We sell travel and household goods, and customers keep asking for a small folding hand truck for a suitcase, a box or the shopping.
It has to be light enough to carry when empty and small enough for a car boot or a cupboard.

1. Carry 30 kg over paving, station floors and door sills. People will also lift the loaded truck by its handle onto kerbs and buses.
2. Take a load with a base of 200 x 200 mm, clear of anything that stands up from the deck.
3. Folded, measure no more than 500 x 250 x 90 mm over everything.
4. Weigh no more than 1.6 kg.
5. Put the grip at least 850 mm above the floor at its tallest. Offer a second working height at least 80 mm lower. Neither may slip under load.
6. Let one hand free the handle, with no more than 25 N from the thumb.
7. Stand by itself when parked with a load, and stay shut when carried folded.
8. Hold the load down with something that stays on the truck and can't be left at home.
9. Work in rain and after being put away wet. Owners won't service it.
10. Cost no more than EUR 8 at the factory gate, at 100,000 a year.
11. Suit the maker, a plastics moulder with a light tube shop. It can punch flat strip, but has no tool that presses from inside a closed tube. Assembly is by hand with simple fixtures.

# The design

**What 30 kg does to a truck this small**

30 kg weighs 294 N; I take 300 N. A 200 mm deep case, set clear of the hinge and fenders, has its middle about 160 mm ahead of the axle. Tipping the truck back then puts 300 x 0.16 = 48 N m through the handle's hinge, 24 N m a leg. At full height the hand is about 890 mm from the axle and pulls with 54 N. Lifting the loaded truck by the grip puts (300 + 14) / 2, or about 160 N, along each leg.

**Wheels under the deck, legs in the deck**

The 90 mm folded thickness sets the wheel. A 100 mm wheel would roll more easily but breaks the limit by itself. A 75 mm wheel under a fender whose top is 4 mm above the tread gives 79 mm. The wheels sit inside the 226 mm width of the deck, and two fixed discs, 226 mm ahead of the axle, let the truck stand.

The handle hinges on the wheel axle, so one 6 mm bar does both jobs. Folded, its two legs lie in open channels in the platform. A sheet-metal deck would need separate fenders, hinge brackets and feet, all joined by hand. One moulding in glass-filled polypropylene makes them together, and 100,000 a year pays for the mould. Most of its walls are about 2.5 mm thick. Ribs under a raised spine and a deep front beam give stiffness, and a slide at each side cores the axle hole.

**Reaching 850 mm from a 500 mm package**

A single sliding stage is simpler, so I size it first. With 40 mm of platform behind the axle, the grip can end 460 mm ahead of it. The grip takes about 55 mm, which puts the tube's mouth at 405 mm. The lock needs 71 mm below that mouth and starts 15 mm from the axle, so travel is 405 - 71 - 15 = 319 mm. The grip reaches 37.5 + 460 + 319 = 816.5 mm, which is too low.

Two sliding stages, of 262 and 230 mm, reach 940 mm from a 451 mm package. The tubes are 28 x 20, 24 x 16 and 20 x 12 mm, and still overlap by 59 and 62 mm when extended.

Aluminium would save weight, but the six steel tubes weigh only about 0.78 kg, which the 1.6 kg limit allows, so cost decides for steel. The outer tube's section modulus is about 360 mm³, so 24 N m gives 67 MPa. At its punched stops, 16 N m on 236 mm³ gives 68 MPa. Mild steel yields at 235 MPa.

**Locks that one thumb can free**

Friction clamps would need a hand on each leg and could slip when the truck is lifted. I use spring-loaded cross pins in drilled holes. A 4.8 mm zinc nose carries 160 N at about 9 MPa in shear.

The button moves a glass-filled nylon bar down 7 mm. Two 2.5 mm wire rods inside the inner tubes carry this to nylon sliders, whose 36 degree ramps draw the upper pins in by 4.9 mm. Each pin reaches at least 4.0 mm past the inner face of the wall it locks and clears it by at least 0.8 mm when drawn.

The lower locks need no rods. As the inner tube comes down, the housing in its foot presses the lower slider and frees the middle tube. The middle tube locks only when fully out. An extra hole halfway up it gives the inner tube a second height, 825 mm.

At the end of the stroke the button's spring pushes back with 4.5 N and each pin's spring with 4.0 N, so the thumb needs 4.5 + 2 x 4.0 x 0.72 = 10 N before friction. With greased ramps I expect about 16 N.

**A hinge stop that doesn't trap the tubes**

Each leg's foot sits in an acetal socket on the axle. Upright, the socket's back meets a ledge in the platform and its heel meets a lip. These contacts are about 42 mm apart, so 24 N m makes some 570 N at the ledge. That thrust lands on the outer tube's flat just where the lower lock's head must pass, with 0.2 mm of play a side. This tube therefore has a 0.8 mm wall, and the others 0.7 mm. Two tongues on each socket click past ribs in the channel to hold the handle upright.

**Stops punched before the tube exists**

Something must keep each stage from pulling out. The maker can't press inside a closed tube, so the outer and middle tubes start as flat strip. Windows and inward bridges are punched first; then the strip is closed and seam-welded, and the round holes are drilled. Each stage must therefore enter from the foot of the next. The inner tube has no bridges and is cut from stock.

**Moulded, cast and bought pieces**

The guide bushes and lock housings are acetal, which slides well on the painted tubes. The pins are die-cast, because a window, a ramp and a round nose come out in one shot. The grip is two ABS shells parted on a seam.

Ball bearings would eat into EUR 8, so the wheels run in plain greased bores, 19 mm long. Shims, push nuts, knurled pins, rivets, tapping screws and elastic cord are bought. Two cords are knotted at the front corners. Their hooks hold the load, or hang on the crossbar between the legs when stowed.

**Building it by hand**

1. Fit spring, pin and greased slider into each lock housing.
2. Hook the rod into the upper slider, slide the inner tube over it and pin the housing.
3. Feed this into the middle tube, pin the lower lock, and feed both into the outer tube.
4. Add outer bushes, sockets, crossbar and middle bushes.
5. Fit the grip body and button spring, turn the bar onto the rods' hooks, and set the rivets. Add button and cover, and drive the screws with the inner tubes drawn out.
6. Lay the handle in the platform and push the axle through. Add wheels, washers, push nuts and caps, then hooks and cords.

**Against the brief**

- **30 kg:** not met yet. I estimate about 20 MPa in the platform, with higher peaks at sharp corners. A load that comes on at once, with no fall, doubles the stress to 2 x 20 = 40 MPa. A drop off a kerb adds more, which is still to be worked out, and a deck that breaks drops the load. Plain polypropylene can yield at 25 MPa, 15 MPa too low, so the platform's has 30% glass fibre, which breaks at about 70 MPa but costs more. If the drop comes near that, the ribs must be deepened. The glass also makes it about three times as stiff: tilted, its front may droop about 16 / 3 = 5 mm, the price of a light one-piece deck. Before release its sharp corners, which the model below still has, must be rounded. Which of them carry the peaks, and how large a radius the thin walls allow, has to be worked out. The platform and wheels then have to be tested with shocks at full load, over paving and door sills.
- **Lifting by the handle:** the pins have ample strength, at 9 MPa where cast zinc shears at about 200 MPa. The thinnest wall they bear on sees 160 / (4.8 x 0.7) = 48 MPa, and its steel yields at 235 MPa. The moulded joints are to be tested.
- **Load base:** met; the deck is 226 mm wide and clear for at least 210 mm ahead of the fenders and the low humps beside the hinge.
- **Folded size:** met, 451 x 226 x 79 mm.
- **Mass:** met, 1.47 kg. With plain polypropylene it would be 1.4 kg; the glass makes the platform about a quarter heavier, 0.34 kg instead of 0.27 kg.
- **Heights:** met, 940 and 825 mm. There is no third height, because the lower stage locks only at its end. That the pins always spring out into their holes is to be tested.
- **Thumb force:** to be tested, about 16 N expected. It depends on the grease staying on the ramps.
- **Standing loaded:** met; the load's middle lies between wheels and discs.
- **Staying shut:** to be tested. The upper pins pass 2.1 mm beyond the outer tube's inner face, and the stowed cords hold the handle down.
- **Load restraint:** to be tested. The two cords stay on the truck, but their hold and their reach over a tall case are unproved.
- **Rain:** to be tested. Tubes are painted, axle and rods plated, and springs stainless, but nothing is sealed.
- **Cost:** not costed. Steel tubes, plain wheel bores, snap joints and the one-piece platform serve it, but every piece and the assembly must be priced before release.
- **Maker:** met for the tubes, since all pressed features are made in flat strip. The die-cast pins and the springs have to come from outside, and the hand assembly is to be tried with its fixtures.

The outer tube's resistance to denting at the hinge stop also needs a test.

design.py (build123d, millimetres) builds the pieces and their assembly, and ends with product, the parts list, where each made piece names the folder of its shop programs. Part 1 of 2:

FILE: design.py
"""Folding luggage cart: a moulded platform on two wheels, and a three-stage locking handle hinged on the axle."""
from functools import cache
from math import atan2, degrees, hypot, radians, tan

from build123d import *


WALL, DRAFT, SEAT_DRAFT = 2.5, 0.75, 0.55
LEG_X = 60.5  # each leg from the middle
OPEN = 90  # the handle stands between its stop and its detent

# Platform: origin on the axle, y to the front, z up
HALF_W, FRONT, DECK, CORNER_R = 113, 281, 9, 27
HOOD_R, HOOD_END = 41.5, 11
CHANNEL, KEEL = 18.5, -20  # half width of a channel at the axle; underside of its walls
SLOT_END, STOP_TOP = -17, 35  # the slot's end in the hood, and the ledge under it that stops the handle
STOP_T, STOP_FOOT, STOP_RIBS, HEEL_STOP = 4.3, 20, (-7, 7), -13  # the ledge, its ribs to the hood, and the lip that the socket's heel meets
DETENT_X, DETENT_Y, HOLD, LEAD_IN = 17.7, (1.2, 2.4), 50, 30  # crest of the rib on each cheek that the socket's tongues click past, and its flanks' angles
BRIDGE = (13, 61)  # plate under each channel
GIRDER_END, LEDGE, KEEL_DEPTH = 195, 17, 10  # each outer wall is a girder, with a tapering ledge and keel at its foot
WINDOW_X, WINDOW, SILL = 26, (-19, 37), 18
SPINE_X, RIM, RAMP, LOW_DECK, BEAM = 30.5, 7.5, (205, 229), -13, 259
SPINE_RIB_X, SPINE_RIB, BEAM_DEPTH = 24.2, 17, 13  # a rib under each side of the spine, and the front beam's walls
OVALS = [(74, 22, 11), (165, 15, 61), (252.5, 22, 10.5)]  # y and half axes
STRAP_SLOT = (52, 270.5, 28, 4)  # x, y, length, width
CORD_HOLE, CORD_D = (93.5, 269), 5
FOOT_Y, FOOT_R, FOOT_X = 226, 23, 96
GUSSETS = (72, 165, 258)

# Wheels
WHEEL_R, WHEEL_W, WHEEL_X = 37.5, 25, 113
DISH_R, DISH = 26.5, 13
HUB, WHEEL_BORE, LAND = (-29.5, -10.5), 6.2, 10  # the greased bore: its ends from the outer face, and its parallel middle
CROWN = sum(HUB) / 2  # the tread bears on the floor in line with the middle of the bore
CAP_R, CAP_DOWN, CAP_DOME, BEAD, BEAD_TOP = 14, 6, 1, 0.6, 2 - DISH
AXLE_D, AXLE_L, BORE, SHIM = 6, 212, 6.3, 0.5  # black zinc; for DIN 988 shims and 6 mm push nuts

# Handle pieces: z along the legs from the axle, y through their thickness. Tubes: width, depth, corner radius
OUTER, MIDDLE, INNER = (28, 20, 9), (24, 16, 7), (20, 12, 5)
TUBE_WALL = {OUTER: 0.8, MIDDLE: 0.7, INNER: 0.7}  # the outer tube's flat takes the thrust of the hinge's stop
PLAY = 0.2
SOCKET_W, SOCKET_T, SOCKET, THROAT, TIGHT = 34.8, 26, (-18, 42), 40, 0.045
TONGUE_W, TONGUE_ROOT, TONGUE_TIP, TONGUE_X, NOSE_W = 8, 26.5, 40.5, 18.45, 1
CROSSBAR, COLLAR, WEB_T, WEB_TOP = (318, 352), (40, 27, 11), 14, 348
SLEEVE_L, FLANGE, BUMP, BUMP_DOWN = 12, 2, 0.35, 9
BARB, BARB_W, BARB_Z = 0.8, 5.2, 328
LANCE_H = 5

# Locks: origin where the pin's axis crosses the slider's
STROKE, IDLE, THROW = 7, 0.2, 4.9  # the slider's stroke, its idle start, and the pin's throw
SLOPE = THROW / (STROKE - IDLE)
PIN_D, PIN_W, PIN_TAIL, PIN_HEEL, PIN_TIP, LOCK_HOLE = 5, 8.4, -1, -4.7, 14.3, 5.5
SLIDER_W, SLIDER_T, RAMP_X = 7, 4.4, 2.1
HEAD, SPIGOT, SPRING_SEAT, GATE_X = 12, 26, -10.8, 12
DOWEL_X, DOWEL_UP, DOWEL_D = 2.4, 17, 2.5  # off the slider's axis, so that its ends pass beside the lances
UPPER_X, LOWER_X = -1, 3  # sliders from the leg's middle; upper pins point inward, lower pins outward
LOWER_Z = AXLE_D / 2 + HEAD
UPPER_Z = LOWER_Z + SPIGOT + HEAD
LIFT, PULL = 262, 230  # travel of the middle and the inner tubes
OUTER_ENDS, MIDDLE_ENDS, INNER_ENDS = (SOCKET[0] + 3, 348), (LOWER_Z + HEAD, 357), (UPPER_Z + HEAD, 382)
OUTER_LANCE, MIDDLE_LANCE = (0, LOWER_Z + HEAD + LIFT, 8.4, 0.9), (1.2, UPPER_Z + HEAD + PULL, 6, 1)  # x, lower edge, width, depth
ROD_D, ROD_EYE, ROD_Y, ROD_HOOK = 2.5, 2.7, 3.85, 7.5  # a rod lies along its tube's flat, which keeps both its hooks in their eyes
SLIDER_EYE, ROD_X, ROD_TOP = SPIGOT + STROKE - 3.5, 56, 396.5  # it leans inward, clear of the rivet
ROD_RUN, ROD_RISE = ROD_X - LEG_X - UPPER_X, ROD_TOP - UPPER_Z - SLIDER_EYE
ROD_L = round(hypot(ROD_RUN, ROD_RISE) + ROD_EYE - ROD_D, 1)  # between the hooks

# Grip: its outer and inner outline (x, z) from a leg to the middle, and its thickness at the legs and in the bow
GRIP_FOOT, GRIP_T = 364, (20, 23.5)
GRIP_OUTER = [(73.5, GRIP_FOOT), (74, 373), (74.3, 382), (71, 395), (59, 404), (35, 408), (0, 410)]
GRIP_INNER = [(47.5, GRIP_FOOT), (44.5, 373), (38, 378.5), (26, 380.5), (0, 381)]
GRIP_WALL, SEAM_LOW, SEAM_HIGH = 2.2, 382, 393.5
RIVET_Z, RIVET_D, RIVET_L = 374.5, 2.5, 20
SCREW_X, SCREW_Y, SCREW_SEAT, BOSS_TOP, SCREW_L = 33.5, 5, 386, 388, 13
BUTTON, BUTTON_TOP, PEG_X, TAB_T = (19, 8.5), 410.8, 9, 1.2
BAR_T, BAR = 3, (BOSS_TOP + STROKE, 403)
GRIP_FLOOR = 383.6  # seat of the button's spring

# Hooks, as they hang on the crossbar
HOOK_XS, HOOK_W, HOOK_T, HOOK_TIP, SHANK, BARREL_Y, BARREL_R = (-12, 29.5), 8, 7, 330, (298, 334), 25.5, 7
HOOK_R, UNHOOK = 14, 19


def lean(height, angle=DRAFT):
    return height * tan(radians(angle))


def level(z, way=1, x=0, y=0):
    """A sketch plane at height z that looks up or down."""
    return Plane((x, y, z), x_dir=(1, 0, 0), z_dir=(0, 0, way))


def rib(x0, x1, y0, y1, root, tip, taper=DRAFT):
    """A drafted block, full size at the height of its root."""
    with BuildPart() as block:
        with BuildSketch():
            Rectangle(x1 - x0, y1 - y0)
        extrude(amount=abs(tip - root), taper=taper)
    return level(root, tip - root, (x0 + x1) / 2, (y0 + y1) / 2) * block.part


def post(x, y, d, root, tip):
    """A drafted round boss or core pin, full size at its root."""
    return Solid.make_cone(d / 2, d / 2 - lean(abs(tip - root)), abs(tip - root), level(root, tip - root, x, y))


def oval(y, a, b, root, tip):
    """A drafted elliptic boss or core, full size at its root."""
    less = lean(abs(tip - root), 1)
    return Solid.make_loft([Wire(Edge.make_ellipse(a - k, b - k, level(z, y=y))) for z, k in ((root, 0), (tip, less))])


def bar(size, z0, z1, inset=0, taper=0):
    """A length of a rounded section, made smaller all round by inset."""
    w, h, r = size
    with BuildPart() as length:
        with BuildSketch():
            RectangleRounded(w - 2 * inset, h - 2 * inset, r - inset)
        extrude(amount=abs(z1 - z0))
        if taper:
            draft(length.faces() - length.faces().filter_by(Plane.XY), Plane.XY, taper)
    return level(z0, z1 - z0) * length.part


@cache
def under_spine(depth):
    """All that lies more than depth under the spine's face, which ramps down to the front beam."""
    back = 0.4 * depth
    with BuildPart() as below:
        with BuildSketch(Plane.YZ) as side:
            Polygon((0, -60), (350, -60), (350, LOW_DECK - depth), (RAMP[1] - back, LOW_DECK - depth), (RAMP[0] - back, DECK - depth), (0, DECK - depth), align=None)
            for y, r in ((RAMP[0], 24 - depth), (RAMP[1], 16 + depth)):
                fillet(side.vertices().filter_by_position(Axis.X, y - back - 0.1, y - back + 0.1), r)
        extrude(amount=HALF_W, both=True)
        if depth <= WALL:  # the deck rises to the humps at each side
            with BuildSketch(Plane.XZ):
                Polygon((SPINE_X - 1, 0), (LEG_X, 0), (LEG_X, DECK + 2.5 - depth), (SPINE_X + 7, DECK + 2.5 - depth), (SPINE_X - 1, DECK - depth), align=None)
                mirror(about=Plane.YZ)
            extrude(amount=-BRIDGE[1] - 7 + depth)
    return below.part


def behind_stop(depth=0):
    """All that lies more than depth behind the back of an upright socket."""
    back = SOCKET_T / 2 - lean(SOCKET[1])
    return Rot(OPEN + DRAFT, 0, 0) * Pos(-200, -200, back + depth) * Solid.make_box(400, 400, 200)


def channel():
    """The room for one leg of the handle."""
    half = CHANNEL + lean(50)
    slot = rib(LEG_X - half, LEG_X + half, SLOT_END, 350, 50, -50)
    return slot - behind_stop().split(level(STOP_TOP, -1))


def window():
    return rib(-WINDOW_X - 0.4, WINDOW_X + 0.4, WINDOW[0], 45, 50, SILL)


def make_spine():
    """The middle of the platform and its front beam: a deck with a rim round each edge and opening, and two ribs."""
    def plan(inset, rear, side, z, tip):
        x, neck, beam = SPINE_X - inset, BRIDGE[1] - inset, BEAM + inset
        right = [(LEG_X - side, rear), (LEG_X - side, neck), (x, neck), (x, beam), (LEG_X + 19.5 + inset, beam), (LEG_X + 19.5 + inset, FRONT + 1 - inset)]
        with BuildPart() as outline:
            with BuildSketch(level(z)) as shape:
                Polygon(*right, *[(-x, y) for x, y in reversed(right)], align=None)
                fillet([v for v in shape.vertices() if abs(abs(v.X) - x) < 0.1], 6 + inset)
            extrude(amount=tip - z, taper=DRAFT)
        return outline.part

    low = LOW_DECK - SPINE_RIB - 1
    with BuildPart() as ribs:
        add([rib(x - 1.3, x + 1.3, WINDOW[1] + 1, FRONT, DECK, low) for x in (-SPINE_RIB_X, SPINE_RIB_X)])
        add([under_spine(SPINE_RIB), rib(-50, 50, 0, 300, LOW_DECK - BEAM_DEPTH, low)], mode=Mode.SUBTRACT)
        add(rib(19.6 - LEG_X, LEG_X - 19.6, BRIDGE[1] - 3, BRIDGE[1] - 0.3, DECK + 2, KEEL + 2))  # a wall from cheek to cheek carries the spine's root
        add(under_spine(1), mode=Mode.INTERSECT)
    with BuildPart() as pocket:
        add(plan(WALL - 0.2, WINDOW[1] - 2, 18, low, DECK + 3))
        add(under_spine(WALL), mode=Mode.INTERSECT)
        add([oval(y, a + WALL, b + WALL, DECK, low - 1) for y, a, b in OVALS], mode=Mode.SUBTRACT)
        add([rib(x - 1, x + 1, BEAM, FRONT + 1, LOW_DECK, low - 1) for x in (-34, 34)], mode=Mode.SUBTRACT)
    below = under_spine(RIM) - rib(-HALF_W, HALF_W, BEAM - 8, 300, LOW_DECK, LOW_DECK - BEAM_DEPTH)
    with BuildPart() as spine:
        add(plan(0, WINDOW[1] + 1.5, 19.3, DECK + 3, low + 1))
        add(under_spine(0), mode=Mode.INTERSECT)
        add([below, pocket.part], mode=Mode.SUBTRACT)
        add(ribs.part)
        add([oval(y, a + 0.5, b + 0.5, low + 1, DECK + 1) for y, a, b in OVALS], mode=Mode.SUBTRACT)
        fillet([e for e in spine.edges(Select.LAST) if not under_spine(1).is_inside(e @ 0.5)], 1)
    return spine.part


def make_hinge_ribs():
    """In each channel: the two detent ribs, and the lip on the bridge that takes the socket's heel."""
    rise = 1.9
    with BuildPart() as ribs:
        with BuildSketch(level(TONGUE_TIP + 0.5)) as section:
            rear, front = DETENT_Y
            Polygon((DETENT_X, rear), (DETENT_X + rise, rear - rise / tan(radians(HOLD))), (DETENT_X + rise, front + rise / tan(radians(LEAD_IN))), (DETENT_X, front), align=None)
            fillet(section.vertices().group_by(Axis.X)[0], 0.3)
        extrude(amount=TONGUE_TIP + 0.5 - KEEL, dir=(-lean(1, 0.8), 0, -1))
        mirror(about=Plane.YZ)
        add(rib(-CHANNEL - 1, CHANNEL + 1, 0, BRIDGE[0] + 3, KEEL, HEEL_STOP) & mirror(behind_stop(), Plane.XZ, mode=Mode.PRIVATE))
        for x in STOP_RIBS:
            add(split(rib(x - 1.1, x + 1.1, BRIDGE[0] + 2, 45, KEEL + 1, HEEL_STOP), Plane((0, BRIDGE[0] + 3, HEEL_STOP), z_dir=(0, -1, -6)), mode=Mode.PRIVATE))
    return ribs.part


def make_platform():
    # The woven grain that is etched into the mould is left off
    outside = CHANNEL + WALL + lean(HOOD_R)
    with BuildPart() as walls:  # the cheeks of one channel, with the pads that carry the axle
        add(rib(LEG_X - outside, LEG_X + outside, -45, BRIDGE[1] + 0.5, HOOD_R, KEEL))
        add(rib(LEG_X, LEG_X + outside, 0, FRONT + 0.5, HOOD_R, KEEL))
        add(rib(LEG_X - outside - 1.5, LEG_X + outside + 1.5, -7, 8, HOOD_R, KEEL))
        add(rib(LEG_X, LEG_X + outside + 1.5, 0, GIRDER_END, HOOD_R, KEEL))
        add(rib(-5, LEG_X - 15, WINDOW[0] - 3, WINDOW[0] - 0.5, HOOD_R, 21))
        add(rib(-5, LEG_X - 15, WINDOW[1] - 0.3, WINDOW[1] + WALL, 20, KEEL + 3))
        with BuildSketch(Plane.YZ) as side:
            Circle(HOOD_R - 1)
            Rectangle(2 * FRONT + 10, 2 * DECK)
            Rectangle(2 * FRONT + 10, 30, align=(Align.CENTER, Align.MAX))
            Polygon((-45, 19), (-12, KEEL), (300, KEEL), (300, 45), (-45, 45), align=None, mode=Mode.INTERSECT)
            fillet(side.vertices().sort_by_distance((-12, KEEL, 0))[0], 15)
        extrude(amount=HALF_W, mode=Mode.INTERSECT)
        pocket = rib(LEG_X - 18.2, LEG_X + 18.2, -50, 0, KEEL - 1, HOOD_R)
        cells = (pocket & behind_stop(STOP_T)).split(level(STOP_TOP - 3.5, -1)) - [rib(LEG_X + x - 1, LEG_X + x + 1, -50, 0, HOOD_R, 0) for x in STOP_RIBS]
        add([cells, pocket.split(level(STOP_FOOT, -1))], mode=Mode.SUBTRACT)
    with BuildPart() as wing:
        with BuildSketch(Plane.XZ):
            Polygon((LEG_X, DECK - 3), (HALF_W, DECK - 2.3), (HALF_W, DECK), (LEG_X, DECK), align=None)
        extrude(amount=-FRONT)
        fillet(wing.edges().filter_by(Axis.Z).group_by(Axis.Y)[-1].sort_by(Axis.X)[-1], CORNER_R)
        with BuildSketch(Plane.YZ):  # the hood over wheel and hinge
            Circle(HOOD_R)
            Polygon((-45, HOOD_END), (0, HOOD_END), (0, DECK - 1), (45, DECK - 1), (45, 45), (-45, 45), align=None, mode=Mode.INTERSECT)
        extrude(amount=HALF_W)
        fillet(wing.edges().filter_by(Axis.X).sort_by_distance((HALF_W - 10, HOOD_R, DECK + 1))[0], 10)
        Cylinder(HOOD_R - WALL, 2 * HALF_W, rotation=(0, 90, 0), mode=Mode.SUBTRACT)
        fillet([e for e in wing.edges() if e.center().X > HALF_W - 10 and e.bounding_box().min.Z > DECK - 0.1 and e.center().Y > -5], 1)
        with Locations(CORD_HOLE):
            Hole(CORD_D / 2 + 1)
    with BuildPart() as foot:  # a fixed disc, dished like a wheel
        with BuildSketch(Plane.XY):
            Polygon((LEG_X + 17, 0), (LEG_X + 21, 0), (LEG_X + 21, 7.8), (FOOT_X - 6, 8), (FOOT_X - 6, 10), (LEG_X + 21, 10.2),
                    (LEG_X + 21, FOOT_R - 3.8), (FOOT_X, FOOT_R - 3.4), (FOOT_X, FOOT_R - 0.4), (LEG_X + 19, FOOT_R), (LEG_X + 17, FOOT_R), align=None)
        revolve(axis=Axis.X)
        fillet(foot.edges().group_by(Axis.X)[-1].sort_by(SortBy.LENGTH)[-1], 2)
    with BuildPart() as platform:
        add([wing.part, walls.part, Pos(0, FOOT_Y, FOOT_R - WHEEL_R) * foot.part])
        for y in GUSSETS:
            add(split(rib(LEG_X + 19.5, HALF_W - 8, y - 0.9, y + 0.9, DECK - 1, -12), Plane((HALF_W - 9, 0, DECK - 3), z_dir=(-2, 0, 3)), mode=Mode.PRIVATE))
        add([channel(), window()], mode=Mode.SUBTRACT)
        add(Pos(LEG_X, 0, 0) * make_hinge_ribs())
        with BuildSketch(level(KEEL, x=LEG_X)) as floor:
            x, (rear, front) = CHANNEL + 1, BRIDGE
            Polygon((-x, rear), (x, rear), (x, GIRDER_END - 2), (x - 4, GIRDER_END - 2), (x - LEDGE, front - 1), (-x, front - 1), align=None)
            fillet(floor.vertices().sort_by_distance((x - LEDGE, front, 0))[0], 10)
        extrude(amount=WALL + 0.5)
        with Locations((LEG_X, FRONT - 2, LOW_DECK - 1)):  # the folded leg lies on this pad
            Box(12, 2, 1 - LOW_DECK - OUTER[1] / 2, align=(Align.CENTER, Align.CENTER, Align.MIN))
        with BuildPart() as keel:
            add(rib(LEG_X + CHANNEL - 0.2, LEG_X + CHANNEL + 3.2, -5, GIRDER_END - 5, KEEL + 1, KEEL - KEEL_DEPTH - 1))
            with BuildSketch(Plane.YZ):
                Polygon((-3, KEEL + 1), (25, KEEL - KEEL_DEPTH), (80, KEEL - KEEL_DEPTH), (GIRDER_END - 6, KEEL + 1), align=None)
            extrude(amount=HALF_W, mode=Mode.INTERSECT)
        Cylinder(BORE / 2, 2 * HALF_W, rotation=(0, 90, 0), mode=Mode.SUBTRACT)
        mirror(about=Plane.YZ)
        add(make_spine())
        x, y, length, width = STRAP_SLOT
        with Locations((x, y, LOW_DECK), (-x, y, LOW_DECK)):
            Box(length, width, 3 * WALL, mode=Mode.SUBTRACT)
    return platform.part


def almond(inset, root, tip):
    """The pointed boss across a wheel's dish."""
    return post(0, 15, 65 - 2 * inset, root, tip) & post(0, -15, 65 - 2 * inset, root, tip)


def lip_windows():
    """Under each of the three lips that hold the cap; a pin through them pushes the cap out"""
    return [at * rib(CAP_R - 1.5, CAP_R + BEAD + 0.6, -2.3, 2.3, -DISH - WALL - 0.5, BEAD_TOP + 0.1, 3) for at in PolarLocations(0, 3)]


def make_wheel():
    """Origin in the outer face."""
    with BuildPart() as room:  # cored from the inner side between twelve spokes
        with BuildSketch(Plane.XZ):
            Polygon((6, HUB[0]), (WHEEL_R - 3, HUB[0]), (WHEEL_R - 3.5, -3), (DISH_R + 2.8, -3), (DISH_R + 2.2, -DISH - WALL), (6.3, -DISH - WALL), align=None)
        revolve(axis=Axis.Z)
        add((almond(2.3, -DISH - 3, -CAP_DOWN - 2.3) & rib(-DISH_R, DISH_R, -11.8, 11.8, -DISH - 3, 0)) - post(0, 0, 2 * CAP_R + 5, 0, HUB[0]))
        with PolarLocations(0, 12, 15):
            add(rib(5, WHEEL_R - 2, -0.9, 0.9, -2, 3 - WHEEL_W), mode=Mode.SUBTRACT)
    with BuildPart() as seat:  # for the cap, round the hub's outer end
        add(post(0, 0, 2 * (CAP_R + BEAD + 0.2), 1 - CAP_DOWN, -DISH))
        add(post(0, 0, 12, -DISH, HUB[1]), mode=Mode.SUBTRACT)
        with PolarLocations(0, 3):
            add(rib(CAP_R + 0.1, CAP_R + 2, -1.9, 1.9, BEAD_TOP + 0.1, 0), mode=Mode.SUBTRACT)
    with BuildPart() as wheel:
        with BuildSketch(Plane.XZ) as section:
            Polygon((0, HUB[0]), (6, HUB[0]), (7, -WHEEL_W), (WHEEL_R - 0.2, -WHEEL_W), (WHEEL_R, CROWN), (WHEEL_R - 0.5, 0), (DISH_R + 4, 0),
                    (DISH_R + 3.5, -0.5), (DISH_R, -0.5), (DISH_R - 0.4, -DISH), (0, -DISH), align=None)
            fillet(section.vertices().sort_by(Axis.X)[-3:-1], 2)
        revolve(axis=Axis.Z)
        add(almond(0, -DISH - 1, -CAP_DOWN) & post(0, 0, 2 * DISH_R + 2, -DISH - 1, 0))
        add([room.part, seat.part], mode=Mode.SUBTRACT)
        add(lip_windows(), mode=Mode.SUBTRACT)
        Hole(WHEEL_BORE / 2)
        for way in (1, -1):
            with BuildSketch(level(CROWN + way * LAND / 2, way)):
                Circle(WHEEL_BORE / 2)
            extrude(amount=CROWN - HUB[0], taper=-SEAT_DRAFT, mode=Mode.SUBTRACT)
    return wheel.part


def make_hub_cap():
    with BuildPart() as cap:
        with BuildSketch(Plane.XZ) as section:
            with BuildLine():
                skirt = Polyline((CAP_R - 1.4, -CAP_DOWN - 1.1), (CAP_R - 1.3, -DISH), (CAP_R, -DISH), (CAP_R + BEAD, BEAD_TOP - 0.5), (CAP_R + BEAD, BEAD_TOP),
                                 (CAP_R, BEAD_TOP), (CAP_R - 0.1, -CAP_DOWN))
                crown = Line((0, CAP_DOME - CAP_DOWN - 1.3), (0, CAP_DOME - CAP_DOWN))
                for end in (0, 1):
                    TangentArc(crown @ end, skirt @ end, tangent=(1, 0))
            make_face()
            fillet(section.vertices().sort_by(Axis.Y)[-2], 0.8)
        revolve(axis=Axis.Z)
    return cap.part


def make_axle():
    with BuildPart() as axle:
        Cylinder(AXLE_D / 2, AXLE_L)
        chamfer(axle.edges().filter_by(GeomType.CIRCLE), 0.5)
    return axle.part


def tongue_slits():
    y = TONGUE_W / 2 + 1.6
    return rib(-20, 20, -y, y, SOCKET[1], TONGUE_ROOT) - rib(-21, 21, -TONGUE_W / 2 - 0.2, TONGUE_W / 2 + 0.2, TONGUE_ROOT - 1, TONGUE_TIP)


def socket_wedge(top=THROAT):
    """The middle of the pocket, which is cored from below as far as the throat."""
    return rib(-6.8, 6.8, -15, 15, SOCKET[0], top, 1.5)

def make_socket():
    with BuildPart() as block:
        with BuildSketch() as section:
            w, t = SOCKET_W / 2, SOCKET_T / 2
            Polygon((w, -5), (w, 5), (9, t), (-9, t), (-w, 5), (-w, -5), (-9, -t), (9, -t), align=None)
            fillet(section.vertices(), 4)
        extrude(amount=SOCKET[1] - SOCKET[0], taper=DRAFT)
        fillet(block.edges().group_by(Axis.Z)[-1], 1.5)
    with BuildPart() as nose:  # on each tongue: it leans so as to lie flat on the detent rib while the tongue is bent
        with BuildSketch(level(TONGUE_TIP)) as section:
            y, rise = NOSE_W / 2, 1.8
            Polygon((TONGUE_X, -y), (TONGUE_X, y), (TONGUE_X - rise, y + rise / tan(radians(HOLD))), (TONGUE_X - rise, -y - rise / tan(radians(HOLD))), align=None)
            fillet(section.vertices().group_by(Axis.X)[-1], 0.3)
        extrude(amount=6, dir=(-lean(1, 4.5), 0, -1))
    with BuildPart() as pocket:  # drafted both ways: it grips the tube's edges at the foot and its flats at the mouth
        add(bar(OUTER, OUTER_ENDS[0], SOCKET[1], TIGHT, -SEAT_DRAFT))
        add(socket_wedge(SOCKET[1]), mode=Mode.SUBTRACT)
        add(bar(OUTER, THROAT, SOCKET[0], TIGHT, -SEAT_DRAFT) & socket_wedge())
        add(bar(OUTER, THROAT, SOCKET[1], TIGHT, -20))  # lead-in
    with BuildPart() as socket:
        add(level(SOCKET[1], -1) * block.part)
        add([nose.part, mirror(nose.part, Plane.YZ, mode=Mode.PRIVATE)])
        add(pocket.part, mode=Mode.SUBTRACT)
        add(tongue_slits(), mode=Mode.SUBTRACT)
        add(rib(-14.9, 14.9, -5, 5, SOCKET[1], TONGUE_ROOT - 1), mode=Mode.SUBTRACT)
        Cylinder(BORE / 2, SOCKET_W, rotation=(0, 90, 0), mode=Mode.SUBTRACT)
    return socket.part

def tube_ribs(size, root, tip, width, places):
    """Ribs that centre a tube in a wider pocket, on both flats and both edges"""
    x, y = size[0] / 2 + 6, size[1] / 2 + 6
    with BuildPart() as ribs:
        add([rib(at - width / 2, at + width / 2, -y, y, root, tip) for at in places])
        add(rib(-x, x, -width / 2, width / 2, root, tip))
        add(bar(size, root, tip, 0, -SEAT_DRAFT), mode=Mode.SUBTRACT)
    return ribs.part


# Holes in the tubes: height, x, diameter, and the wall that they enter ("y": through both flats)
OUTER_HOLES = [(0, 0, BORE, "x"), (UPPER_Z, 0, LOCK_HOLE, "-x"), (LOWER_Z + LIFT, 0, LOCK_HOLE, "+x")]
MIDDLE_HOLES = [(LOWER_Z + DOWEL_UP, LOWER_X + DOWEL_X, DOWEL_D, "y"), *[(UPPER_Z + k * PULL / 2, 0, LOCK_HOLE, "-x") for k in range(3)]]
INNER_HOLES = [(UPPER_Z + DOWEL_UP, UPPER_X - DOWEL_X, DOWEL_D, "y"), (RIVET_Z, 0, RIVET_D + 0.1, "y")]
# Windows in both flats, for the crossbar's barbs and the middle sleeve's bumps: height, width, length
OUTER_WINDOW, MIDDLE_WINDOW = (BARB_Z, BARB_W + 0.8, 4), (MIDDLE_ENDS[1] - BUMP_DOWN, 3.4, 3.4)


def make_tube(size, ends, holes, window=None, lance=None):
    """The lances are bridges pressed into both flats, which keep the next stage in."""
    with BuildPart() as tube:
        add(bar(size, *ends))
        add(bar(size, *ends, TUBE_WALL[size]), mode=Mode.SUBTRACT)
        for z, x, d, wall in holes:
            with BuildSketch(Plane((x, 0, z), z_dir=(0, 1, 0) if wall == "y" else (-1 if wall == "-x" else 1, 0, 0))):
                Circle(d / 2)
            extrude(amount=size[0], both=len(wall) == 1, mode=Mode.SUBTRACT)
        if window:
            with Locations((0, 0, window[0])):
                Box(window[1], size[1], window[2], mode=Mode.SUBTRACT)
        if lance:
            at, stop, width, depth = lance
            x, y = width / 2, size[1] / 2
            with Locations((at, 0, stop + LANCE_H / 2)):
                Box(width, size[1], LANCE_H, mode=Mode.SUBTRACT)
            with BuildSketch(level(stop, x=at)):
                bridge = [(-x, y), (depth - x, y - depth), (x - depth, y - depth), (x, y)]
                Polygon(*[(u, v - TUBE_WALL[size]) for u, v in bridge], *reversed(bridge), align=None)
                mirror(about=Plane.XZ)
            extrude(amount=LANCE_H)
    return tube.part


def make_outer_tube():
    return make_tube(OUTER, OUTER_ENDS, OUTER_HOLES, OUTER_WINDOW, OUTER_LANCE)


def make_middle_tube():
    return make_tube(MIDDLE, MIDDLE_ENDS, MIDDLE_HOLES, MIDDLE_WINDOW, MIDDLE_LANCE)


def make_inner_tube():
    return make_tube(INNER, INNER_ENDS, INNER_HOLES)


def sleeve_core(guided, slit_to):
    return bar(guided, -SLEEVE_L, FLANGE, -0.32, SEAT_DRAFT) + rib(-guided[0] / 2 - 3.5, 0, -PIN_D / 2 - 0.7, PIN_D / 2 + 0.7, -SLEEVE_L, slit_to)


def make_sleeve(size, guided, flange, slit_to):
    """A slit guide bush, origin at the tube's mouth."""
    with BuildPart() as sleeve:
        add([bar(size, 0, -SLEEVE_L, TUBE_WALL[size] + 0.02, DRAFT), bar(flange, FLANGE, 0, 0, 2)])
        add(sleeve_core(guided, slit_to), mode=Mode.SUBTRACT)
    return sleeve.part


def make_outer_sleeve():
    """Shut in under the crossbar's lip, and slit right through for the upper pin to pass"""
    with BuildPart() as sleeve:
        add(make_sleeve(OUTER, MIDDLE, (27.1, 19.6, 8.8), FLANGE))
        with GridLocations(0, OUTER[1] + 2 - 2 * BARB, 1, 2):  # the crossbar's barbs pass these notches
            Box(BARB_W + 0.6, 2, FLANGE, align=(Align.CENTER, Align.CENTER, Align.MIN), mode=Mode.SUBTRACT)
    return sleeve.part


def make_middle_sleeve():
    with BuildPart() as sleeve:
        add(make_sleeve(MIDDLE, INNER, (25, 17, 7.5), -2))
        with BuildSketch(Plane.YZ):  # bumps that snap into the tube's flats
            y, z = MIDDLE[1] / 2 - TUBE_WALL[MIDDLE], -BUMP_DOWN
            Polygon((y - 0.5, z - 2.2), (y + BUMP, z + 0.6), (y + BUMP, z + 1.5), (y - 0.5, z + 1.5), align=None)
            mirror(about=Plane.YZ)
        extrude(amount=1.2, both=True)
    return sleeve.part


def collar(top, inset=0):
    """Round on the outer side, squarer toward the web, where its corners are thicker."""
    w, h, r = COLLAR
    return bar(COLLAR, CROSSBAR[0], top, inset, DRAFT) + Pos(-w / 4, 0) * bar((w / 2, h, 7 + 1.2 * inset), CROSSBAR[0], top, inset, DRAFT)


def web_blend(inset=0):
    """The web flares and rises into each collar."""
    sections = []
    for x, half, top in ((-27.5, WEB_T / 2 - 2.4, WEB_TOP - 0.2), (-16.5, WEB_T / 2 + 3.5, CROSSBAR[1] - 0.3)):
        with BuildSketch(Plane.YZ.offset(x)) as section:
            with Locations((0, CROSSBAR[0])):
                Trapezoid(2 * (half - inset), top - inset - CROSSBAR[0], 90 - DRAFT, align=(Align.CENTER, Align.MIN))
            fillet(section.vertices().group_by(Axis.Y)[-1], 3 - inset)
        sections.append(section.sketch.face().outer_wire())
    return Solid.make_loft(sections, ruled=True)


def make_crossbar():
    foot, top = CROSSBAR
    lip = OUTER_ENDS[1] + FLANGE
    with BuildPart() as end:
        add(collar(top))
        fillet(end.edges().group_by(Axis.Z)[-1], 1.5)
        add(web_blend())
    with BuildPart() as room:  # open below
        add(collar(lip, 2))
        add(tube_ribs(OUTER, lip, foot + 1, 1.7, (-4.6, 4.6)), mode=Mode.SUBTRACT)
        add(bar(MIDDLE, lip, top, -0.5))
        with Locations((-OUTER[0] / 2 + 0.5, 0, lip)):  # notch for the upper pin
            Box(4.8, PIN_D + 1, top - lip, align=(Align.CENTER, Align.CENTER, Align.MIN))
        with BuildSketch(Plane.YZ):  # barbs that snap into the tube
            y = OUTER[1] / 2
            Polygon((y, BARB_Z - 1.8), (y + 2.5, BARB_Z - 6), (y + 2.5, BARB_Z + 1.8), (y - BARB, BARB_Z + 1.8), (y - BARB, BARB_Z + 0.7), align=None)
            mirror(about=Plane.YZ)
        extrude(amount=BARB_W / 2, both=True, mode=Mode.SUBTRACT)
        add(barb_windows())
        add(web_blend(2.3) & rib(-30, -COLLAR[0] / 2 - 0.2, -15, 15, foot, top))
    with BuildPart() as crossbar:
        add(rib(-LEG_X, LEG_X, -WEB_T / 2, WEB_T / 2, foot, WEB_TOP))
        fillet(crossbar.edges().filter_by(Axis.X).group_by(Axis.Z)[-1], 3)
        with Locations(LEGS):
            add(end.part)
            add(room.part, mode=Mode.SUBTRACT)
        with GridLocations(20, 0, 4, 1):
            add(rib(-9.2, 9.2, 2 - WEB_T / 2, WEB_T / 2 - 2, foot, WEB_TOP - WALL), mode=Mode.SUBTRACT)
    return crossbar.part


def barb_windows():
    x = BARB_W / 2 + 0.45
    return [rib(-x, x, y - 1.9, y + 1.9, CROSSBAR[1], BARB_Z + 1.8) for y in (-OUTER[1] / 2, OUTER[1] / 2)]


def slab(x0, x1, z0, z1, half):
    """A block of a lock housing, drafted both ways from the middle plane."""
    with BuildPart() as block:
        with BuildSketch(Plane.XZ):
            with Locations(((x0 + x1) / 2, (z0 + z1) / 2)):
                Rectangle(x1 - x0, z1 - z0)
        extrude(amount=half, both=True, taper=DRAFT)
    return block.part


def pin_tunnel():
    end = PIN_HEEL - THROW - 0.3
    return Rot(0, 90, 0) * (rib(-PIN_D / 2 - 0.5, PIN_D / 2 + 0.5, -PIN_W / 2 - 0.5, PIN_W / 2 + 0.5, PIN_TIP, end) + post(0, 0, PIN_D, end + 1, SPRING_SEAT))


def slider_way():
    return rib(-SLIDER_W / 2 - 0.45, SLIDER_W / 2 + 0.45, -SLIDER_T / 2 - 0.45, SLIDER_T / 2 + 0.45, SPIGOT, 0)


def tip_way():
    """No wider than the slider, so that the pin keeps a floor under both its sides."""
    return rib(-2.2, SLIDER_W / 2 + 0.3, -SLIDER_T / 2 - 0.3, SLIDER_T / 2 + 0.3, -HEAD, -1)


def make_housing(size, runs_in, offset):
    """A ribbed plug: the spigot is pinned in one tube, the head slides in the next"""
    with BuildPart() as envelope:
        with Locations((-offset, 0)):
            add(bar(runs_in, -HEAD - 1, HEAD, TUBE_WALL[runs_in] + PLAY))
            add(bar(size, HEAD, SPIGOT + 1, TUBE_WALL[size] + PLAY / 2))
    with BuildPart() as housing:
        for z0, z1 in ((-HEAD, 2 - HEAD), (HEAD - 2, HEAD + 1.5), (SPIGOT - 2, SPIGOT)):
            add(slab(-20, 20, z0, z1, 10))
        add(slab(-20, 20, 1 - HEAD, SPIGOT - 1, 1))
        add(slab(-5.6, 5.6, 1 - HEAD, SPIGOT - 1, 4.2))
        add([slab(x0, x1, 1 - HEAD, SPIGOT - 1, 10) for x0, x1 in ((-5.6, -4.1), (4.1, 5.6))])  # runners
        add(slab(SPRING_SEAT - 1.8, 20, -4.8, 4.8, 6.4))
        add(slab(DOWEL_X - 2.8, DOWEL_X + 2.8, HEAD + 1, DOWEL_UP + 2.8, 10))
        add(envelope.part, mode=Mode.INTERSECT)
        add([pin_tunnel(), slider_way(), tip_way()], mode=Mode.SUBTRACT)
        with BuildSketch(Plane.XZ):
            with Locations((0, SPIGOT)):  # the rod's hook comes down into this notch
                Rectangle(ROD_D + 1, 2 * (SPIGOT - SLIDER_EYE + STROKE + 2))
            if size == INNER:  # room for the gate's vestige on the housing below
                with Locations((GATE_X - LOWER_X + UPPER_X, -HEAD)):
                    Rectangle(3, 1.2)
        extrude(amount=10, both=True, taper=-DRAFT, mode=Mode.SUBTRACT)
        with Locations((DOWEL_X, 0, DOWEL_UP)):
            Cylinder(DOWEL_D / 2 - 0.02, 30, rotation=(90, 0, 0), mode=Mode.SUBTRACT)
    return housing.part


def make_upper_housing():
    return make_housing(INNER, MIDDLE, -UPPER_X)


def make_lower_housing():
    return make_housing(MIDDLE, OUTER, LOWER_X)


def make_lock_pin():
    """The slider passes through its window and draws it back by the sloping wall"""
    front = SLIDER_W / 2 + THROW + 0.3
    with BuildPart() as pin:
        with BuildSketch():
            with Locations((PIN_HEEL, 0)):
                block = Rectangle(front + 1.1 - PIN_HEEL, PIN_W, align=(Align.MIN, Align.CENTER))
            chamfer(block.vertices().group_by(Axis.X)[-1], 1.5)
            with Locations((PIN_TAIL, 0)):  # its sides run on past the spring, so that the ramp can't tip it
                Rectangle(10, PIN_D, align=(Align.MAX, Align.CENTER), mode=Mode.SUBTRACT)
        extrude(amount=PIN_D / 2, both=True, taper=2)
        with BuildSketch(Plane.XY):
            Polygon((PIN_TAIL - 1.5, 0), (PIN_TIP, 0), (PIN_TIP, PIN_D / 2 - 0.5), (PIN_TIP - 0.4, PIN_D / 2 - 0.1), (front, PIN_D / 2 - 0.1), (front, 1.6), (PIN_TAIL - 1.5, 1.6), align=None)
        revolve(axis=Axis.X)
        with BuildSketch(Plane.XZ):
            Polygon((RAMP_X - 0.1, -3), (front + 0.1, -3), (front, 0), (front + 0.1, 3), (RAMP_X - 3 * SLOPE, 3), (RAMP_X, 0), align=None)
        extrude(amount=SLIDER_T / 2 + PLAY, both=True, mode=Mode.SUBTRACT)
    return pin.part


def make_slider():
    """A greased wedge, which the pin's spring drives back; the housing's dowel lies in its notch"""
    x, top = SLIDER_W / 2, SPIGOT + STROKE
    with BuildPart() as slider:
        with BuildSketch(Plane.XZ):
            Polygon((RAMP_X + 0.4, -4), (x, -4), (x, top), (-x, top), (-x, IDLE + (x + RAMP_X) / SLOPE), (RAMP_X, IDLE), (RAMP_X, -3), align=None)
            with Locations((DOWEL_X - DOWEL_D / 2 - PLAY, DOWEL_UP - DOWEL_D / 2)):
                RectangleRounded(SLIDER_W, DOWEL_D + STROKE + 0.3, 1, align=Align.MIN, mode=Mode.SUBTRACT)
        extrude(amount=SLIDER_T / 2, both=True)
        with Locations((0, 0, SLIDER_EYE)):
            Cylinder(ROD_EYE / 2, SLIDER_T, rotation=(90, 0, 0), mode=Mode.SUBTRACT)
        chamfer(slider.edges().filter_by(GeomType.CIRCLE).group_by(Axis.Z)[-1], 0.5)
    return slider.part


def make_push_rod():
    """Hooked at both ends, so that the button's spring also draws the slider back"""
    with BuildPart() as rod:
        with BuildLine(Plane.YZ):
            FilletPolyline((ROD_Y - ROD_HOOK, 0), (ROD_Y, 0), (ROD_Y, ROD_L), (ROD_Y - ROD_HOOK, ROD_L), radius=ROD_D)
        with BuildSketch(Plane.XZ.offset(ROD_HOOK - ROD_Y)):
            Circle(ROD_D / 2)
        sweep()
    return rod.part


@cache
def grip_form(inset=0):
    """The whole grip as one smooth bow, made smaller all round by inset."""
    outlines = [Edge.make_spline([(x, 0, z) for x, z in half] + [(-x, 0, z) for x, z in half[-2::-1]]) for half in (GRIP_OUTER, GRIP_INNER)]
    sections = []
    for k in range(25):
        outer, inner = (line @ (k / 24) + (line % (k / 24)).cross(Vector(0, way * inset, 0)) for line, way in zip(outlines, (1, -1)))
        thick = GRIP_T[1] - (GRIP_T[1] - GRIP_T[0]) * max(0, 1 - min(k, 24 - k) / 4) ** 2
        mid, out, up = (outer + inner) / 2, (outer - inner) / 2, Vector(0, thick / 2 - inset, 0)
        section = Edge.make_bezier(*[mid + out * u + up * v for u, v in ((1, 0), (1, 1), (0.6, 1.1), (-0.6, 1.1), (-1, 1), (-1, 0))])
        sections.append(Wire(section))
    front = Shell.make_loft(sections).face()
    sides = [front, front.mirror(Plane.XZ)]
    rims = [edge for side in sides for edge in side.edges() if edge.length < 60]
    form = Solid(Shell(sides + [Face(wire) for wire in Wire.combine(rims)])).fix()
    return form.split(level(GRIP_FOOT + inset)) if inset else form


def above_seam(rise=0):
    with BuildPart() as above:
        with BuildSketch(Plane.XZ) as side:
            right = [(47, SEAM_HIGH + rise), (58, SEAM_LOW + rise), (150, SEAM_LOW + rise), (150, 500)]
            Polygon(*right, *[(-x, z) for x, z in reversed(right)], align=None)
            fillet([v for v in side.vertices() if abs(v.X) < 50], 25)
        extrude(amount=60, both=True)
    return above.part


SCREWS = [(x, y) for x in (-SCREW_X, SCREW_X) for y in (-SCREW_Y, SCREW_Y)]


def make_grip_body():
    with BuildPart() as inside:  # screw bosses, the spring's seat and ribs round the tubes
        add([post(x, y, 9.6, 370, BOSS_TOP) for x, y in SCREWS])
        add([rib(x - 3, x + 3, -SCREW_Y, SCREW_Y, 370, BOSS_TOP) for x in (-SCREW_X, SCREW_X)])  # the release bar stops on these
        add([post(0, 0, 7, 380, GRIP_FLOOR), post(0, 0, 4.7, 380, GRIP_FLOOR + 2.5)])
        with Locations(LEGS):
            add(tube_ribs(INNER, GRIP_FOOT, RIVET_Z + 4, 4.4, (0,)))
        add(grip_form(GRIP_WALL / 2), mode=Mode.INTERSECT)
    with BuildPart() as body:
        add(grip_form())
        add([grip_form(GRIP_WALL), above_seam()], mode=Mode.SUBTRACT)
        add(inside.part)
        add([post(x, y, 6.2, 370, SCREW_SEAT) for x, y in SCREWS], mode=Mode.SUBTRACT)
        with Locations([(x, y, BOSS_TOP) for x, y in SCREWS]):
            Hole(1.65, 4)
        with Locations(LEGS):
            add(bar(INNER, 360, GRIP_FOOT + GRIP_WALL, -0.1), mode=Mode.SUBTRACT)
            add(rivet_seat(), mode=Mode.SUBTRACT)
    return body.part


def rivet_seat():
    with BuildPart() as seat:
        with Locations((0, 0, RIVET_Z)):
            Cylinder(RIVET_D / 2 + 0.1, RIVET_L, rotation=(90, 0, 0))
            with GridLocations(0, RIVET_L + 4, 1, 2):
                Cylinder(2.6, 4, rotation=(90, 0, 0))
    return seat.part


def button_opening():
    return oval(0, BUTTON[0] + 0.35, BUTTON[1] + 0.35, BAR[1] - 4, BUTTON_TOP)


def make_grip_cover():
    with BuildPart() as inside:  # screw bosses and the button's collar
        add([post(x, y, 6.5, 412, BOSS_TOP) for x, y in SCREWS])
        add(oval(0, BUTTON[0] + 2, BUTTON[1] + 2, 413, BAR[1] - 1))
        add(rib(-BUTTON[0] - 4, BUTTON[0] + 4, -2.9, 2.9, BAR[1] - 2, BAR[1] + TAB_T), mode=Mode.SUBTRACT)
        add(grip_form(GRIP_WALL / 2), mode=Mode.INTERSECT)
    with BuildPart() as cover:
        add(grip_form())
        add(grip_form(GRIP_WALL), mode=Mode.SUBTRACT)
        add(above_seam(), mode=Mode.INTERSECT)
        add(inside.part)
        add(button_opening(), mode=Mode.SUBTRACT)
        add([post(x, y, 2.4, BOSS_TOP, BOSS_TOP + 16) for x, y in SCREWS], mode=Mode.SUBTRACT)
    return cover.part


def make_button():
    """Its face follows the crown of the grip."""
    proud = BUTTON_TOP - GRIP_OUTER[-1][1]
    with BuildPart() as hollow:
        add(oval(0, BUTTON[0] - 1.5, BUTTON[1] - 1.5, BAR[1], BUTTON_TOP))
        add(Pos(0, 0, proud - 1.8) * grip_form(), mode=Mode.INTERSECT)
    with BuildPart() as button:
        add(oval(0, *BUTTON, BAR[1], BUTTON_TOP + 1))
        add(Pos(0, 0, proud) * grip_form(), mode=Mode.INTERSECT)
        add(rib(-BUTTON[0] - 2, BUTTON[0] + 2, -2.5, 2.5, BAR[1], BAR[1] + TAB_T))  # tabs that keep it under the cover
        add(hollow.part, mode=Mode.SUBTRACT)
        add([post(x, 0, 5.6, BUTTON_TOP - 1.3, BAR[1]) for x in (-PEG_X, PEG_X)])
        with Locations((-PEG_X, 0, BAR[1]), (PEG_X, 0, BAR[1])):
            Hole(BAR_T / 2 + 0.1, 5)
    return button.part


def make_release_bar():
    """Carries the button, runs between the screw bosses and is turned onto the hooks of both rods"""
    with BuildPart() as release:
        with BuildSketch(Plane.XZ):
            right = [(ROD_X - 8, BAR[0]), (ROD_X, ROD_TOP - 3), (ROD_X, ROD_TOP + 3), (SCREW_X + 5, BAR[1])]
            Polygon(*right, *[(-x, z) for x, z in reversed(right)], align=None)
            with Locations((-ROD_X, ROD_TOP), (ROD_X, ROD_TOP)):
                SlotOverall(7, 6)
                SlotOverall(ROD_EYE + 0.7, ROD_EYE, mode=Mode.SUBTRACT)
        extrude(amount=BAR_T / 2, both=True)
        with Locations((-PEG_X, 0, BAR[1]), (PEG_X, 0, BAR[1])):
            Cylinder(BAR_T / 2, 9)
        chamfer(release.edges().group_by(Axis.Z)[-1], 0.4)
        with Locations((0, 0, BAR[0])):
            Cylinder(BAR_T / 2, 3)
    return release.part


def hook_band(width, tip):
    """The J of a hook: its tip lies on the crossbar's face, its bow on the crossbar's edge."""
    y, z = HOOK_R - (WEB_T + HOOK_T) / 2, WEB_TOP - 5.5
    with BuildSketch() as band:
        with BuildLine() as path:
            Line((y + HOOK_R, SHANK[1] - 3), (y + HOOK_R, z))
            ThreePointArc((y + HOOK_R, z), (y, z + HOOK_R), (y - HOOK_R, z))
            Line((y - HOOK_R, z), (y - HOOK_R, tip + width / 2))
        SlotArc(path.wire(), width)
    return band.sketch


def make_hook():
    with BuildPart() as hook:
        with BuildSketch(Plane.YZ):
            add(hook_band(HOOK_T, HOOK_TIP))
        extrude(amount=HOOK_W / 2, both=True, taper=3)
        with BuildSketch(Plane.YZ.offset(HOOK_W / 2), Plane.YZ.offset(-HOOK_W / 2)):
            add(hook_band(2.6, HOOK_TIP + 2.2))
        extrude(amount=2, both=True, mode=Mode.SUBTRACT)
        with BuildSketch(Plane.YZ) as block:
            with Locations((WEB_T / 2 + 1.5, SHANK[0])):
                Rectangle(BARREL_Y - WEB_T / 2 - 3, SHANK[1] - SHANK[0], align=Align.MIN)
            fillet(block.vertices().group_by(Axis.X)[0], 3)
        extrude(amount=BARREL_R - 1.5, both=True, taper=3)
        with BuildSketch(Plane.YZ):  # the ribbed barrel
            Polygon((BARREL_Y, SHANK[0]), (BARREL_Y + BARREL_R - 0.7, SHANK[0] + 0.8), (BARREL_Y + BARREL_R - 0.7, SHANK[1] - 0.8), (BARREL_Y, SHANK[1]), align=None)
            with Locations([(BARREL_Y + BARREL_R - 0.8, SHANK[0] + 2.5 + 3.8 * k) for k in range(9)]):
                Circle(1.2)
        revolve(axis=Axis((0, BARREL_Y, 0), (0, 0, 1)))
        add([cord_bore(), shank_core()], mode=Mode.SUBTRACT)
    return hook.part


def shank_core():
    return rib(-3.3, 3.3, WEB_T / 2 + 4, BARREL_Y - BARREL_R + 0.3, SHANK[0] - 1, SHANK[1] - 3)


def cord_bore():
    """The cord's stapled end seats on the step"""
    return post(0, BARREL_Y, 8.8, SHANK[1] + 1, SHANK[0] + 3) + post(0, BARREL_Y, CORD_D + 0.3, SHANK[0] + 4, SHANK[0] - 1)


def ring(outer, inner, length):
    with BuildPart() as part:
        Cylinder(outer / 2, length, align=(Align.CENTER, Align.CENTER, Align.MIN))
        Hole(inner / 2)
    return part.part


# Springs: wire, outer diameter, active coils, free and fitted length
UPPER_SPRING = (0.4, 4.5, 7, 13.5, PIN_TAIL - SPRING_SEAT)
LOWER_SPRING = (*UPPER_SPRING[:4], PIN_TAIL - SPRING_SEAT - THROW)
BUTTON_SPRING = (0.45, 6, 5, 15, BAR[0] - GRIP_FLOOR)


def make_spring(wire, outer, coils, free, fitted):
    return ring(outer, outer - 2 * wire, fitted)


def make_dowel(length):
    """Its knurl, 2.7 across, bites into the tube's wall and the housing; drawn plain"""
    with BuildPart() as dowel:
        Cylinder(DOWEL_D / 2, length, align=(Align.CENTER, Align.CENTER, Align.MIN))
        chamfer(dowel.edges().filter_by(GeomType.CIRCLE), 0.15)
    return dowel.part

def make_rivet():
    """As set, and named by its grip: the blank is 2 longer. Semi-tubular, so that setting it spares the grip; drawn solid"""
    with BuildPart() as rivet:
        with BuildSketch(Plane.XZ):
            with Locations((0, 0), (0, -RIVET_L)):
                Ellipse(2.2, 1.5)
            with Locations((0, -RIVET_L / 2)):
                Rectangle(5, RIVET_L, mode=Mode.SUBTRACT)
                Rectangle(RIVET_D, RIVET_L)
            split(bisect_by=Plane.YZ)
        revolve(axis=Axis.Z)
    return rivet.part


def make_screw():
    with BuildPart() as screw:
        with BuildSketch(Plane.XZ):
            Polygon((0, -SCREW_L), (0.3, -SCREW_L), (1.45, 2.3 - SCREW_L), (1.45, 0), (2.75, 0), (2.75, 1.4), (1.8, 2.4), (0, 2.4), align=None)
        revolve(axis=Axis.Z)
    return screw.part


LEGS = [Pos(LEG_X, 0, 0), Pos(-LEG_X, 0, 0) * Rot(0, 0, 180)]

if __name__ == "__main__":
    AXLE = Pos(0, 0, WHEEL_R)
    HANDLE = AXLE * Rot(-90, 0, 0)
    legs = [HANDLE * leg for leg in LEGS]
    uppers = [leg * Pos(UPPER_X, 0, UPPER_Z) * Rot(0, 0, 180) for leg in legs]
    lowers = [leg * Pos(LOWER_X, 0, LOWER_Z) for leg in legs]
    hubs = [AXLE * Pos(side * WHEEL_X, 0, 0) * Rot(0, side * 90, 0) * Rot(0, 0, 60) for side in (1, -1)]
    pin, slider = make_lock_pin(), make_slider()

    def each(places, piece, at=Pos()):
        return [place * at * piece for place in places]

    assembly = Compound(children=[
        AXLE * make_platform(),  # Platform-1
        AXLE * Rot(0, 90, 0) * make_axle(),  # Axle-1
        *each(hubs, make_wheel()),  # Wheel
        *each(hubs, ring(12, 6.1, SHIM), Pos(0, 0, HUB[1])),  # Washer
        *each(hubs, ring(15.3, AXLE_D - 0.06, 1.3), Pos(0, 0, HUB[1] + SHIM + PLAY)),  # Push nut
        *each(hubs, make_hub_cap()),  # Hub cap
        *each(legs, make_socket()),  # Socket
        *each(legs, make_outer_tube()),  # Outer tube
        *each(legs, make_middle_tube()),  # Middle tube
        *each(legs, make_inner_tube()),  # Inner tube
        *each(legs, make_outer_sleeve(), Pos(0, 0, OUTER_ENDS[1])),  # Outer sleeve
        *each(legs, make_middle_sleeve(), Pos(0, 0, MIDDLE_ENDS[1])),  # Middle sleeve
        HANDLE * make_crossbar(),  # Crossbar-1
        *each(uppers, make_upper_housing()),  # Upper housing
        *each(lowers, make_lower_housing()),  # Lower housing
        *each(uppers, pin),  # Lock pin
        *each(lowers, pin, Pos(-THROW, 0, 0)),  # Lock pin
        *each(uppers, slider),  # Slider
        *each(lowers, slider, Pos(0, 0, -STROKE)),  # Slider
        *each(uppers, make_spring(*UPPER_SPRING), Pos(SPRING_SEAT, 0, 0) * Rot(0, 90, 0)),  # Upper spring
        *each(lowers, make_spring(*LOWER_SPRING), Pos(SPRING_SEAT, 0, 0) * Rot(0, 90, 0)),  # Lower spring
        *each(uppers, make_dowel(INNER[1]), Pos(DOWEL_X, INNER[1] / 2, DOWEL_UP) * Rot(90, 0, 0)),  # Upper dowel
        *each(lowers, make_dowel(MIDDLE[1]), Pos(DOWEL_X, MIDDLE[1] / 2, DOWEL_UP) * Rot(90, 0, 0)),  # Lower dowel
        *each(legs, make_push_rod(), Pos(UPPER_X, 0, UPPER_Z + SLIDER_EYE - (ROD_EYE - ROD_D) / 2) * Rot(0, degrees(atan2(ROD_RUN, ROD_RISE)), 0)),  # Push rod
        HANDLE * make_grip_body(),  # Grip body-1
        HANDLE * make_grip_cover(),  # Grip cover-1
        HANDLE * make_release_bar(),  # Release bar-1
        HANDLE * make_button(),  # Button-1
        HANDLE * Pos(0, 0, GRIP_FLOOR) * make_spring(*BUTTON_SPRING),  # Button spring-1
        *each(legs, make_rivet(), Pos(0, -RIVET_L / 2, RIVET_Z) * Rot(90, 0, 0)),  # Rivet
        *each([HANDLE * Pos(x, y, SCREW_SEAT) for x, y in SCREWS], make_screw(), Rot(180, 0, 0)),  # Screw
        *each([HANDLE * Pos(x, 0, 0) for x in HOOK_XS], make_hook()),  # Hook
    ])

    def made(material, finish, *names, **more):
        return {name: {"folder": name.lower().replace(" ", "_"), "material": material, "finish": finish, **more} for name in names}

    def both(*names):
        return [f"{name}-{k}" for name in names for k in (1, 2)]

    def slide(name, on, moves, place, axis, travel, **more):
        return {"name": name, "type": "slide", "on": on, "moves": moves, "at": list(place.position), "axis": axis, "range": [0, travel], **more}

    def put(copy, way, travel, **more):
        return {"put": copy if isinstance(copy, list) else [copy], "from": way, "travel": travel, **more}

    def spot(place, x=0, y=0, z=0):
        return list((place * Pos(x, y, z)).position)

    SIDES = [(1, 1), (2, -1)]  # copy number, and the way to the outside
    UP, DOWN, AHEAD, BACK = [0, 0, 1], [0, 0, -1], [0, 1, 0], [0, -1, 0]
    FREED = {f"unhook {k}": UNHOOK for k in (1, 2)}

    def leg_steps(k, s):
        """Both locks are built aside and pinned in; each stage goes into the foot of the next, up to its lances."""
        inward = {f"Lock pin-{k}": [s * THROW, 0, 0]}
        return [{"group": f"lower lock {k}", "steps": [
                    {"put": [f"Lower housing-{k}"]}, put(f"Lower spring-{k}", [s, 0, 0], 30), put(f"Lock pin-{k + 2}", [s, 0, 0], 30), put(f"Slider-{k + 2}", AHEAD, 45)]},
                {"group": f"leg {k}", "steps": [
                    {"put": [f"Upper housing-{k}"]}, put(f"Upper spring-{k}", [-s, 0, 0], 30), put(f"Lock pin-{k}", [-s, 0, 0], 30), put(f"Slider-{k}", AHEAD, 45),
                    put(f"Push rod-{k}", [0, 0, -s], 15), put(f"Inner tube-{k}", AHEAD, 340), put(f"Upper dowel-{k}", UP, 25),
                    put(f"Middle tube-{k}", AHEAD, 380, aside=inward), put(f"@lower lock {k}", BACK, 25), put(f"Lower dowel-{k}", UP, 25), put(f"Outer tube-{k}", AHEAD, 420, aside=inward),
                    put(f"Outer sleeve-{k}", AHEAD, 75), put(f"Socket-{k}", BACK, 65)]}]

    def cord(s, hook, x):
        """From its knot under the deck, across a leg, round the axle and back under the deck to its hook."""
        hx, hy, r, loop = s * CORD_HOLE[0], CORD_HOLE[1], (AXLE_D + CORD_D) / 2, s * 10
        over, under = WHEEL_R + OUTER[1] / 2 + CORD_D / 2, WHEEL_R + LOW_DECK - BEAM_DEPTH - CORD_D / 2
        return {"d": CORD_D, "finish": "black fabric", "through": [
            ["frame", [hx, hy, WHEEL_R + 2], UP], ["frame", [hx - s * 2, hy - 7, over], [-s * 0.3, -1, 0]], ["handle", [s * LEG_X, 168, over], [-s * 0.3, -1, 0]],
            ["frame", [2 * loop, WINDOW[1] - 1, WHEEL_R + SILL + CORD_D / 2], [-s * 0.3, -1, -0.1]], ["frame", [loop, -r, WHEEL_R], DOWN], ["frame", [loop, 37, WHEEL_R + KEEL - 0.5], [0, 1, -0.15]],
            ["frame", [loop, RAMP[0], under + 2], AHEAD], ["frame", [x, BEAM + 5, under], AHEAD], ["frame", [x, FRONT, under], AHEAD], [hook, [x, SHANK[0] + 4, WHEEL_R - BARREL_Y], AHEAD]]}

    product = {
        "name": "Folding luggage cart", "yearly": 100000,
        "pieces": {
            **made("PP-GF30", "#2c2d33 plastic", "Platform"), **made("PP", "#2c2d33 plastic", "Wheel", "Hub cap", "Crossbar", "Hook"), **made("acetal (POM)", "#2c2d33 plastic", "Socket"),
            **made("ABS", "#2c2d33 plastic", "Grip body", "Grip cover"), **made("ABS", "#7d818c plastic", "Button"), **made("PA6", "white plastic", "Slider"),
            **made("acetal (POM)", "black plastic", "Outer sleeve", "Middle sleeve", "Upper housing", "Lower housing"), **made("PA6-GF30", "black plastic", "Release bar"),
            **made("mild steel S235", "black paint", "Outer tube", "Middle tube", "Inner tube"),
            **made("steel C45", "blackened steel", "Axle"), **made("mild steel S235", "zinc steel", "Push rod"), **made("zinc", "zinc", "Lock pin"),
            **made("stainless steel 304", "stainless steel", "Upper spring", "Lower spring", "Button spring"),
            "Washer": {"bought": "shim washer DIN 988 6 x 12 x 0.5", "material": "steel DC01", "finish": "zinc steel", "grams": 0.3},
            "Push nut": {"bought": "toothed push nut for 6 mm shaft", "material": "spring steel", "finish": "zinc steel", "grams": 0.4},
            "Upper dowel": {"bought": "knurled pin 2.5 x 12", "material": "steel C45", "finish": "zinc steel", "grams": 0.5},
            "Lower dowel": {"bought": "knurled pin 2.5 x 16", "material": "steel C45", "finish": "zinc steel", "grams": 0.6},
            "Rivet": {"bought": "RIVET 2.5x20", "finish": "blackened steel"}, "Screw": {"bought": "TAPPING 2.9x13", "finish": "blackened steel"}},
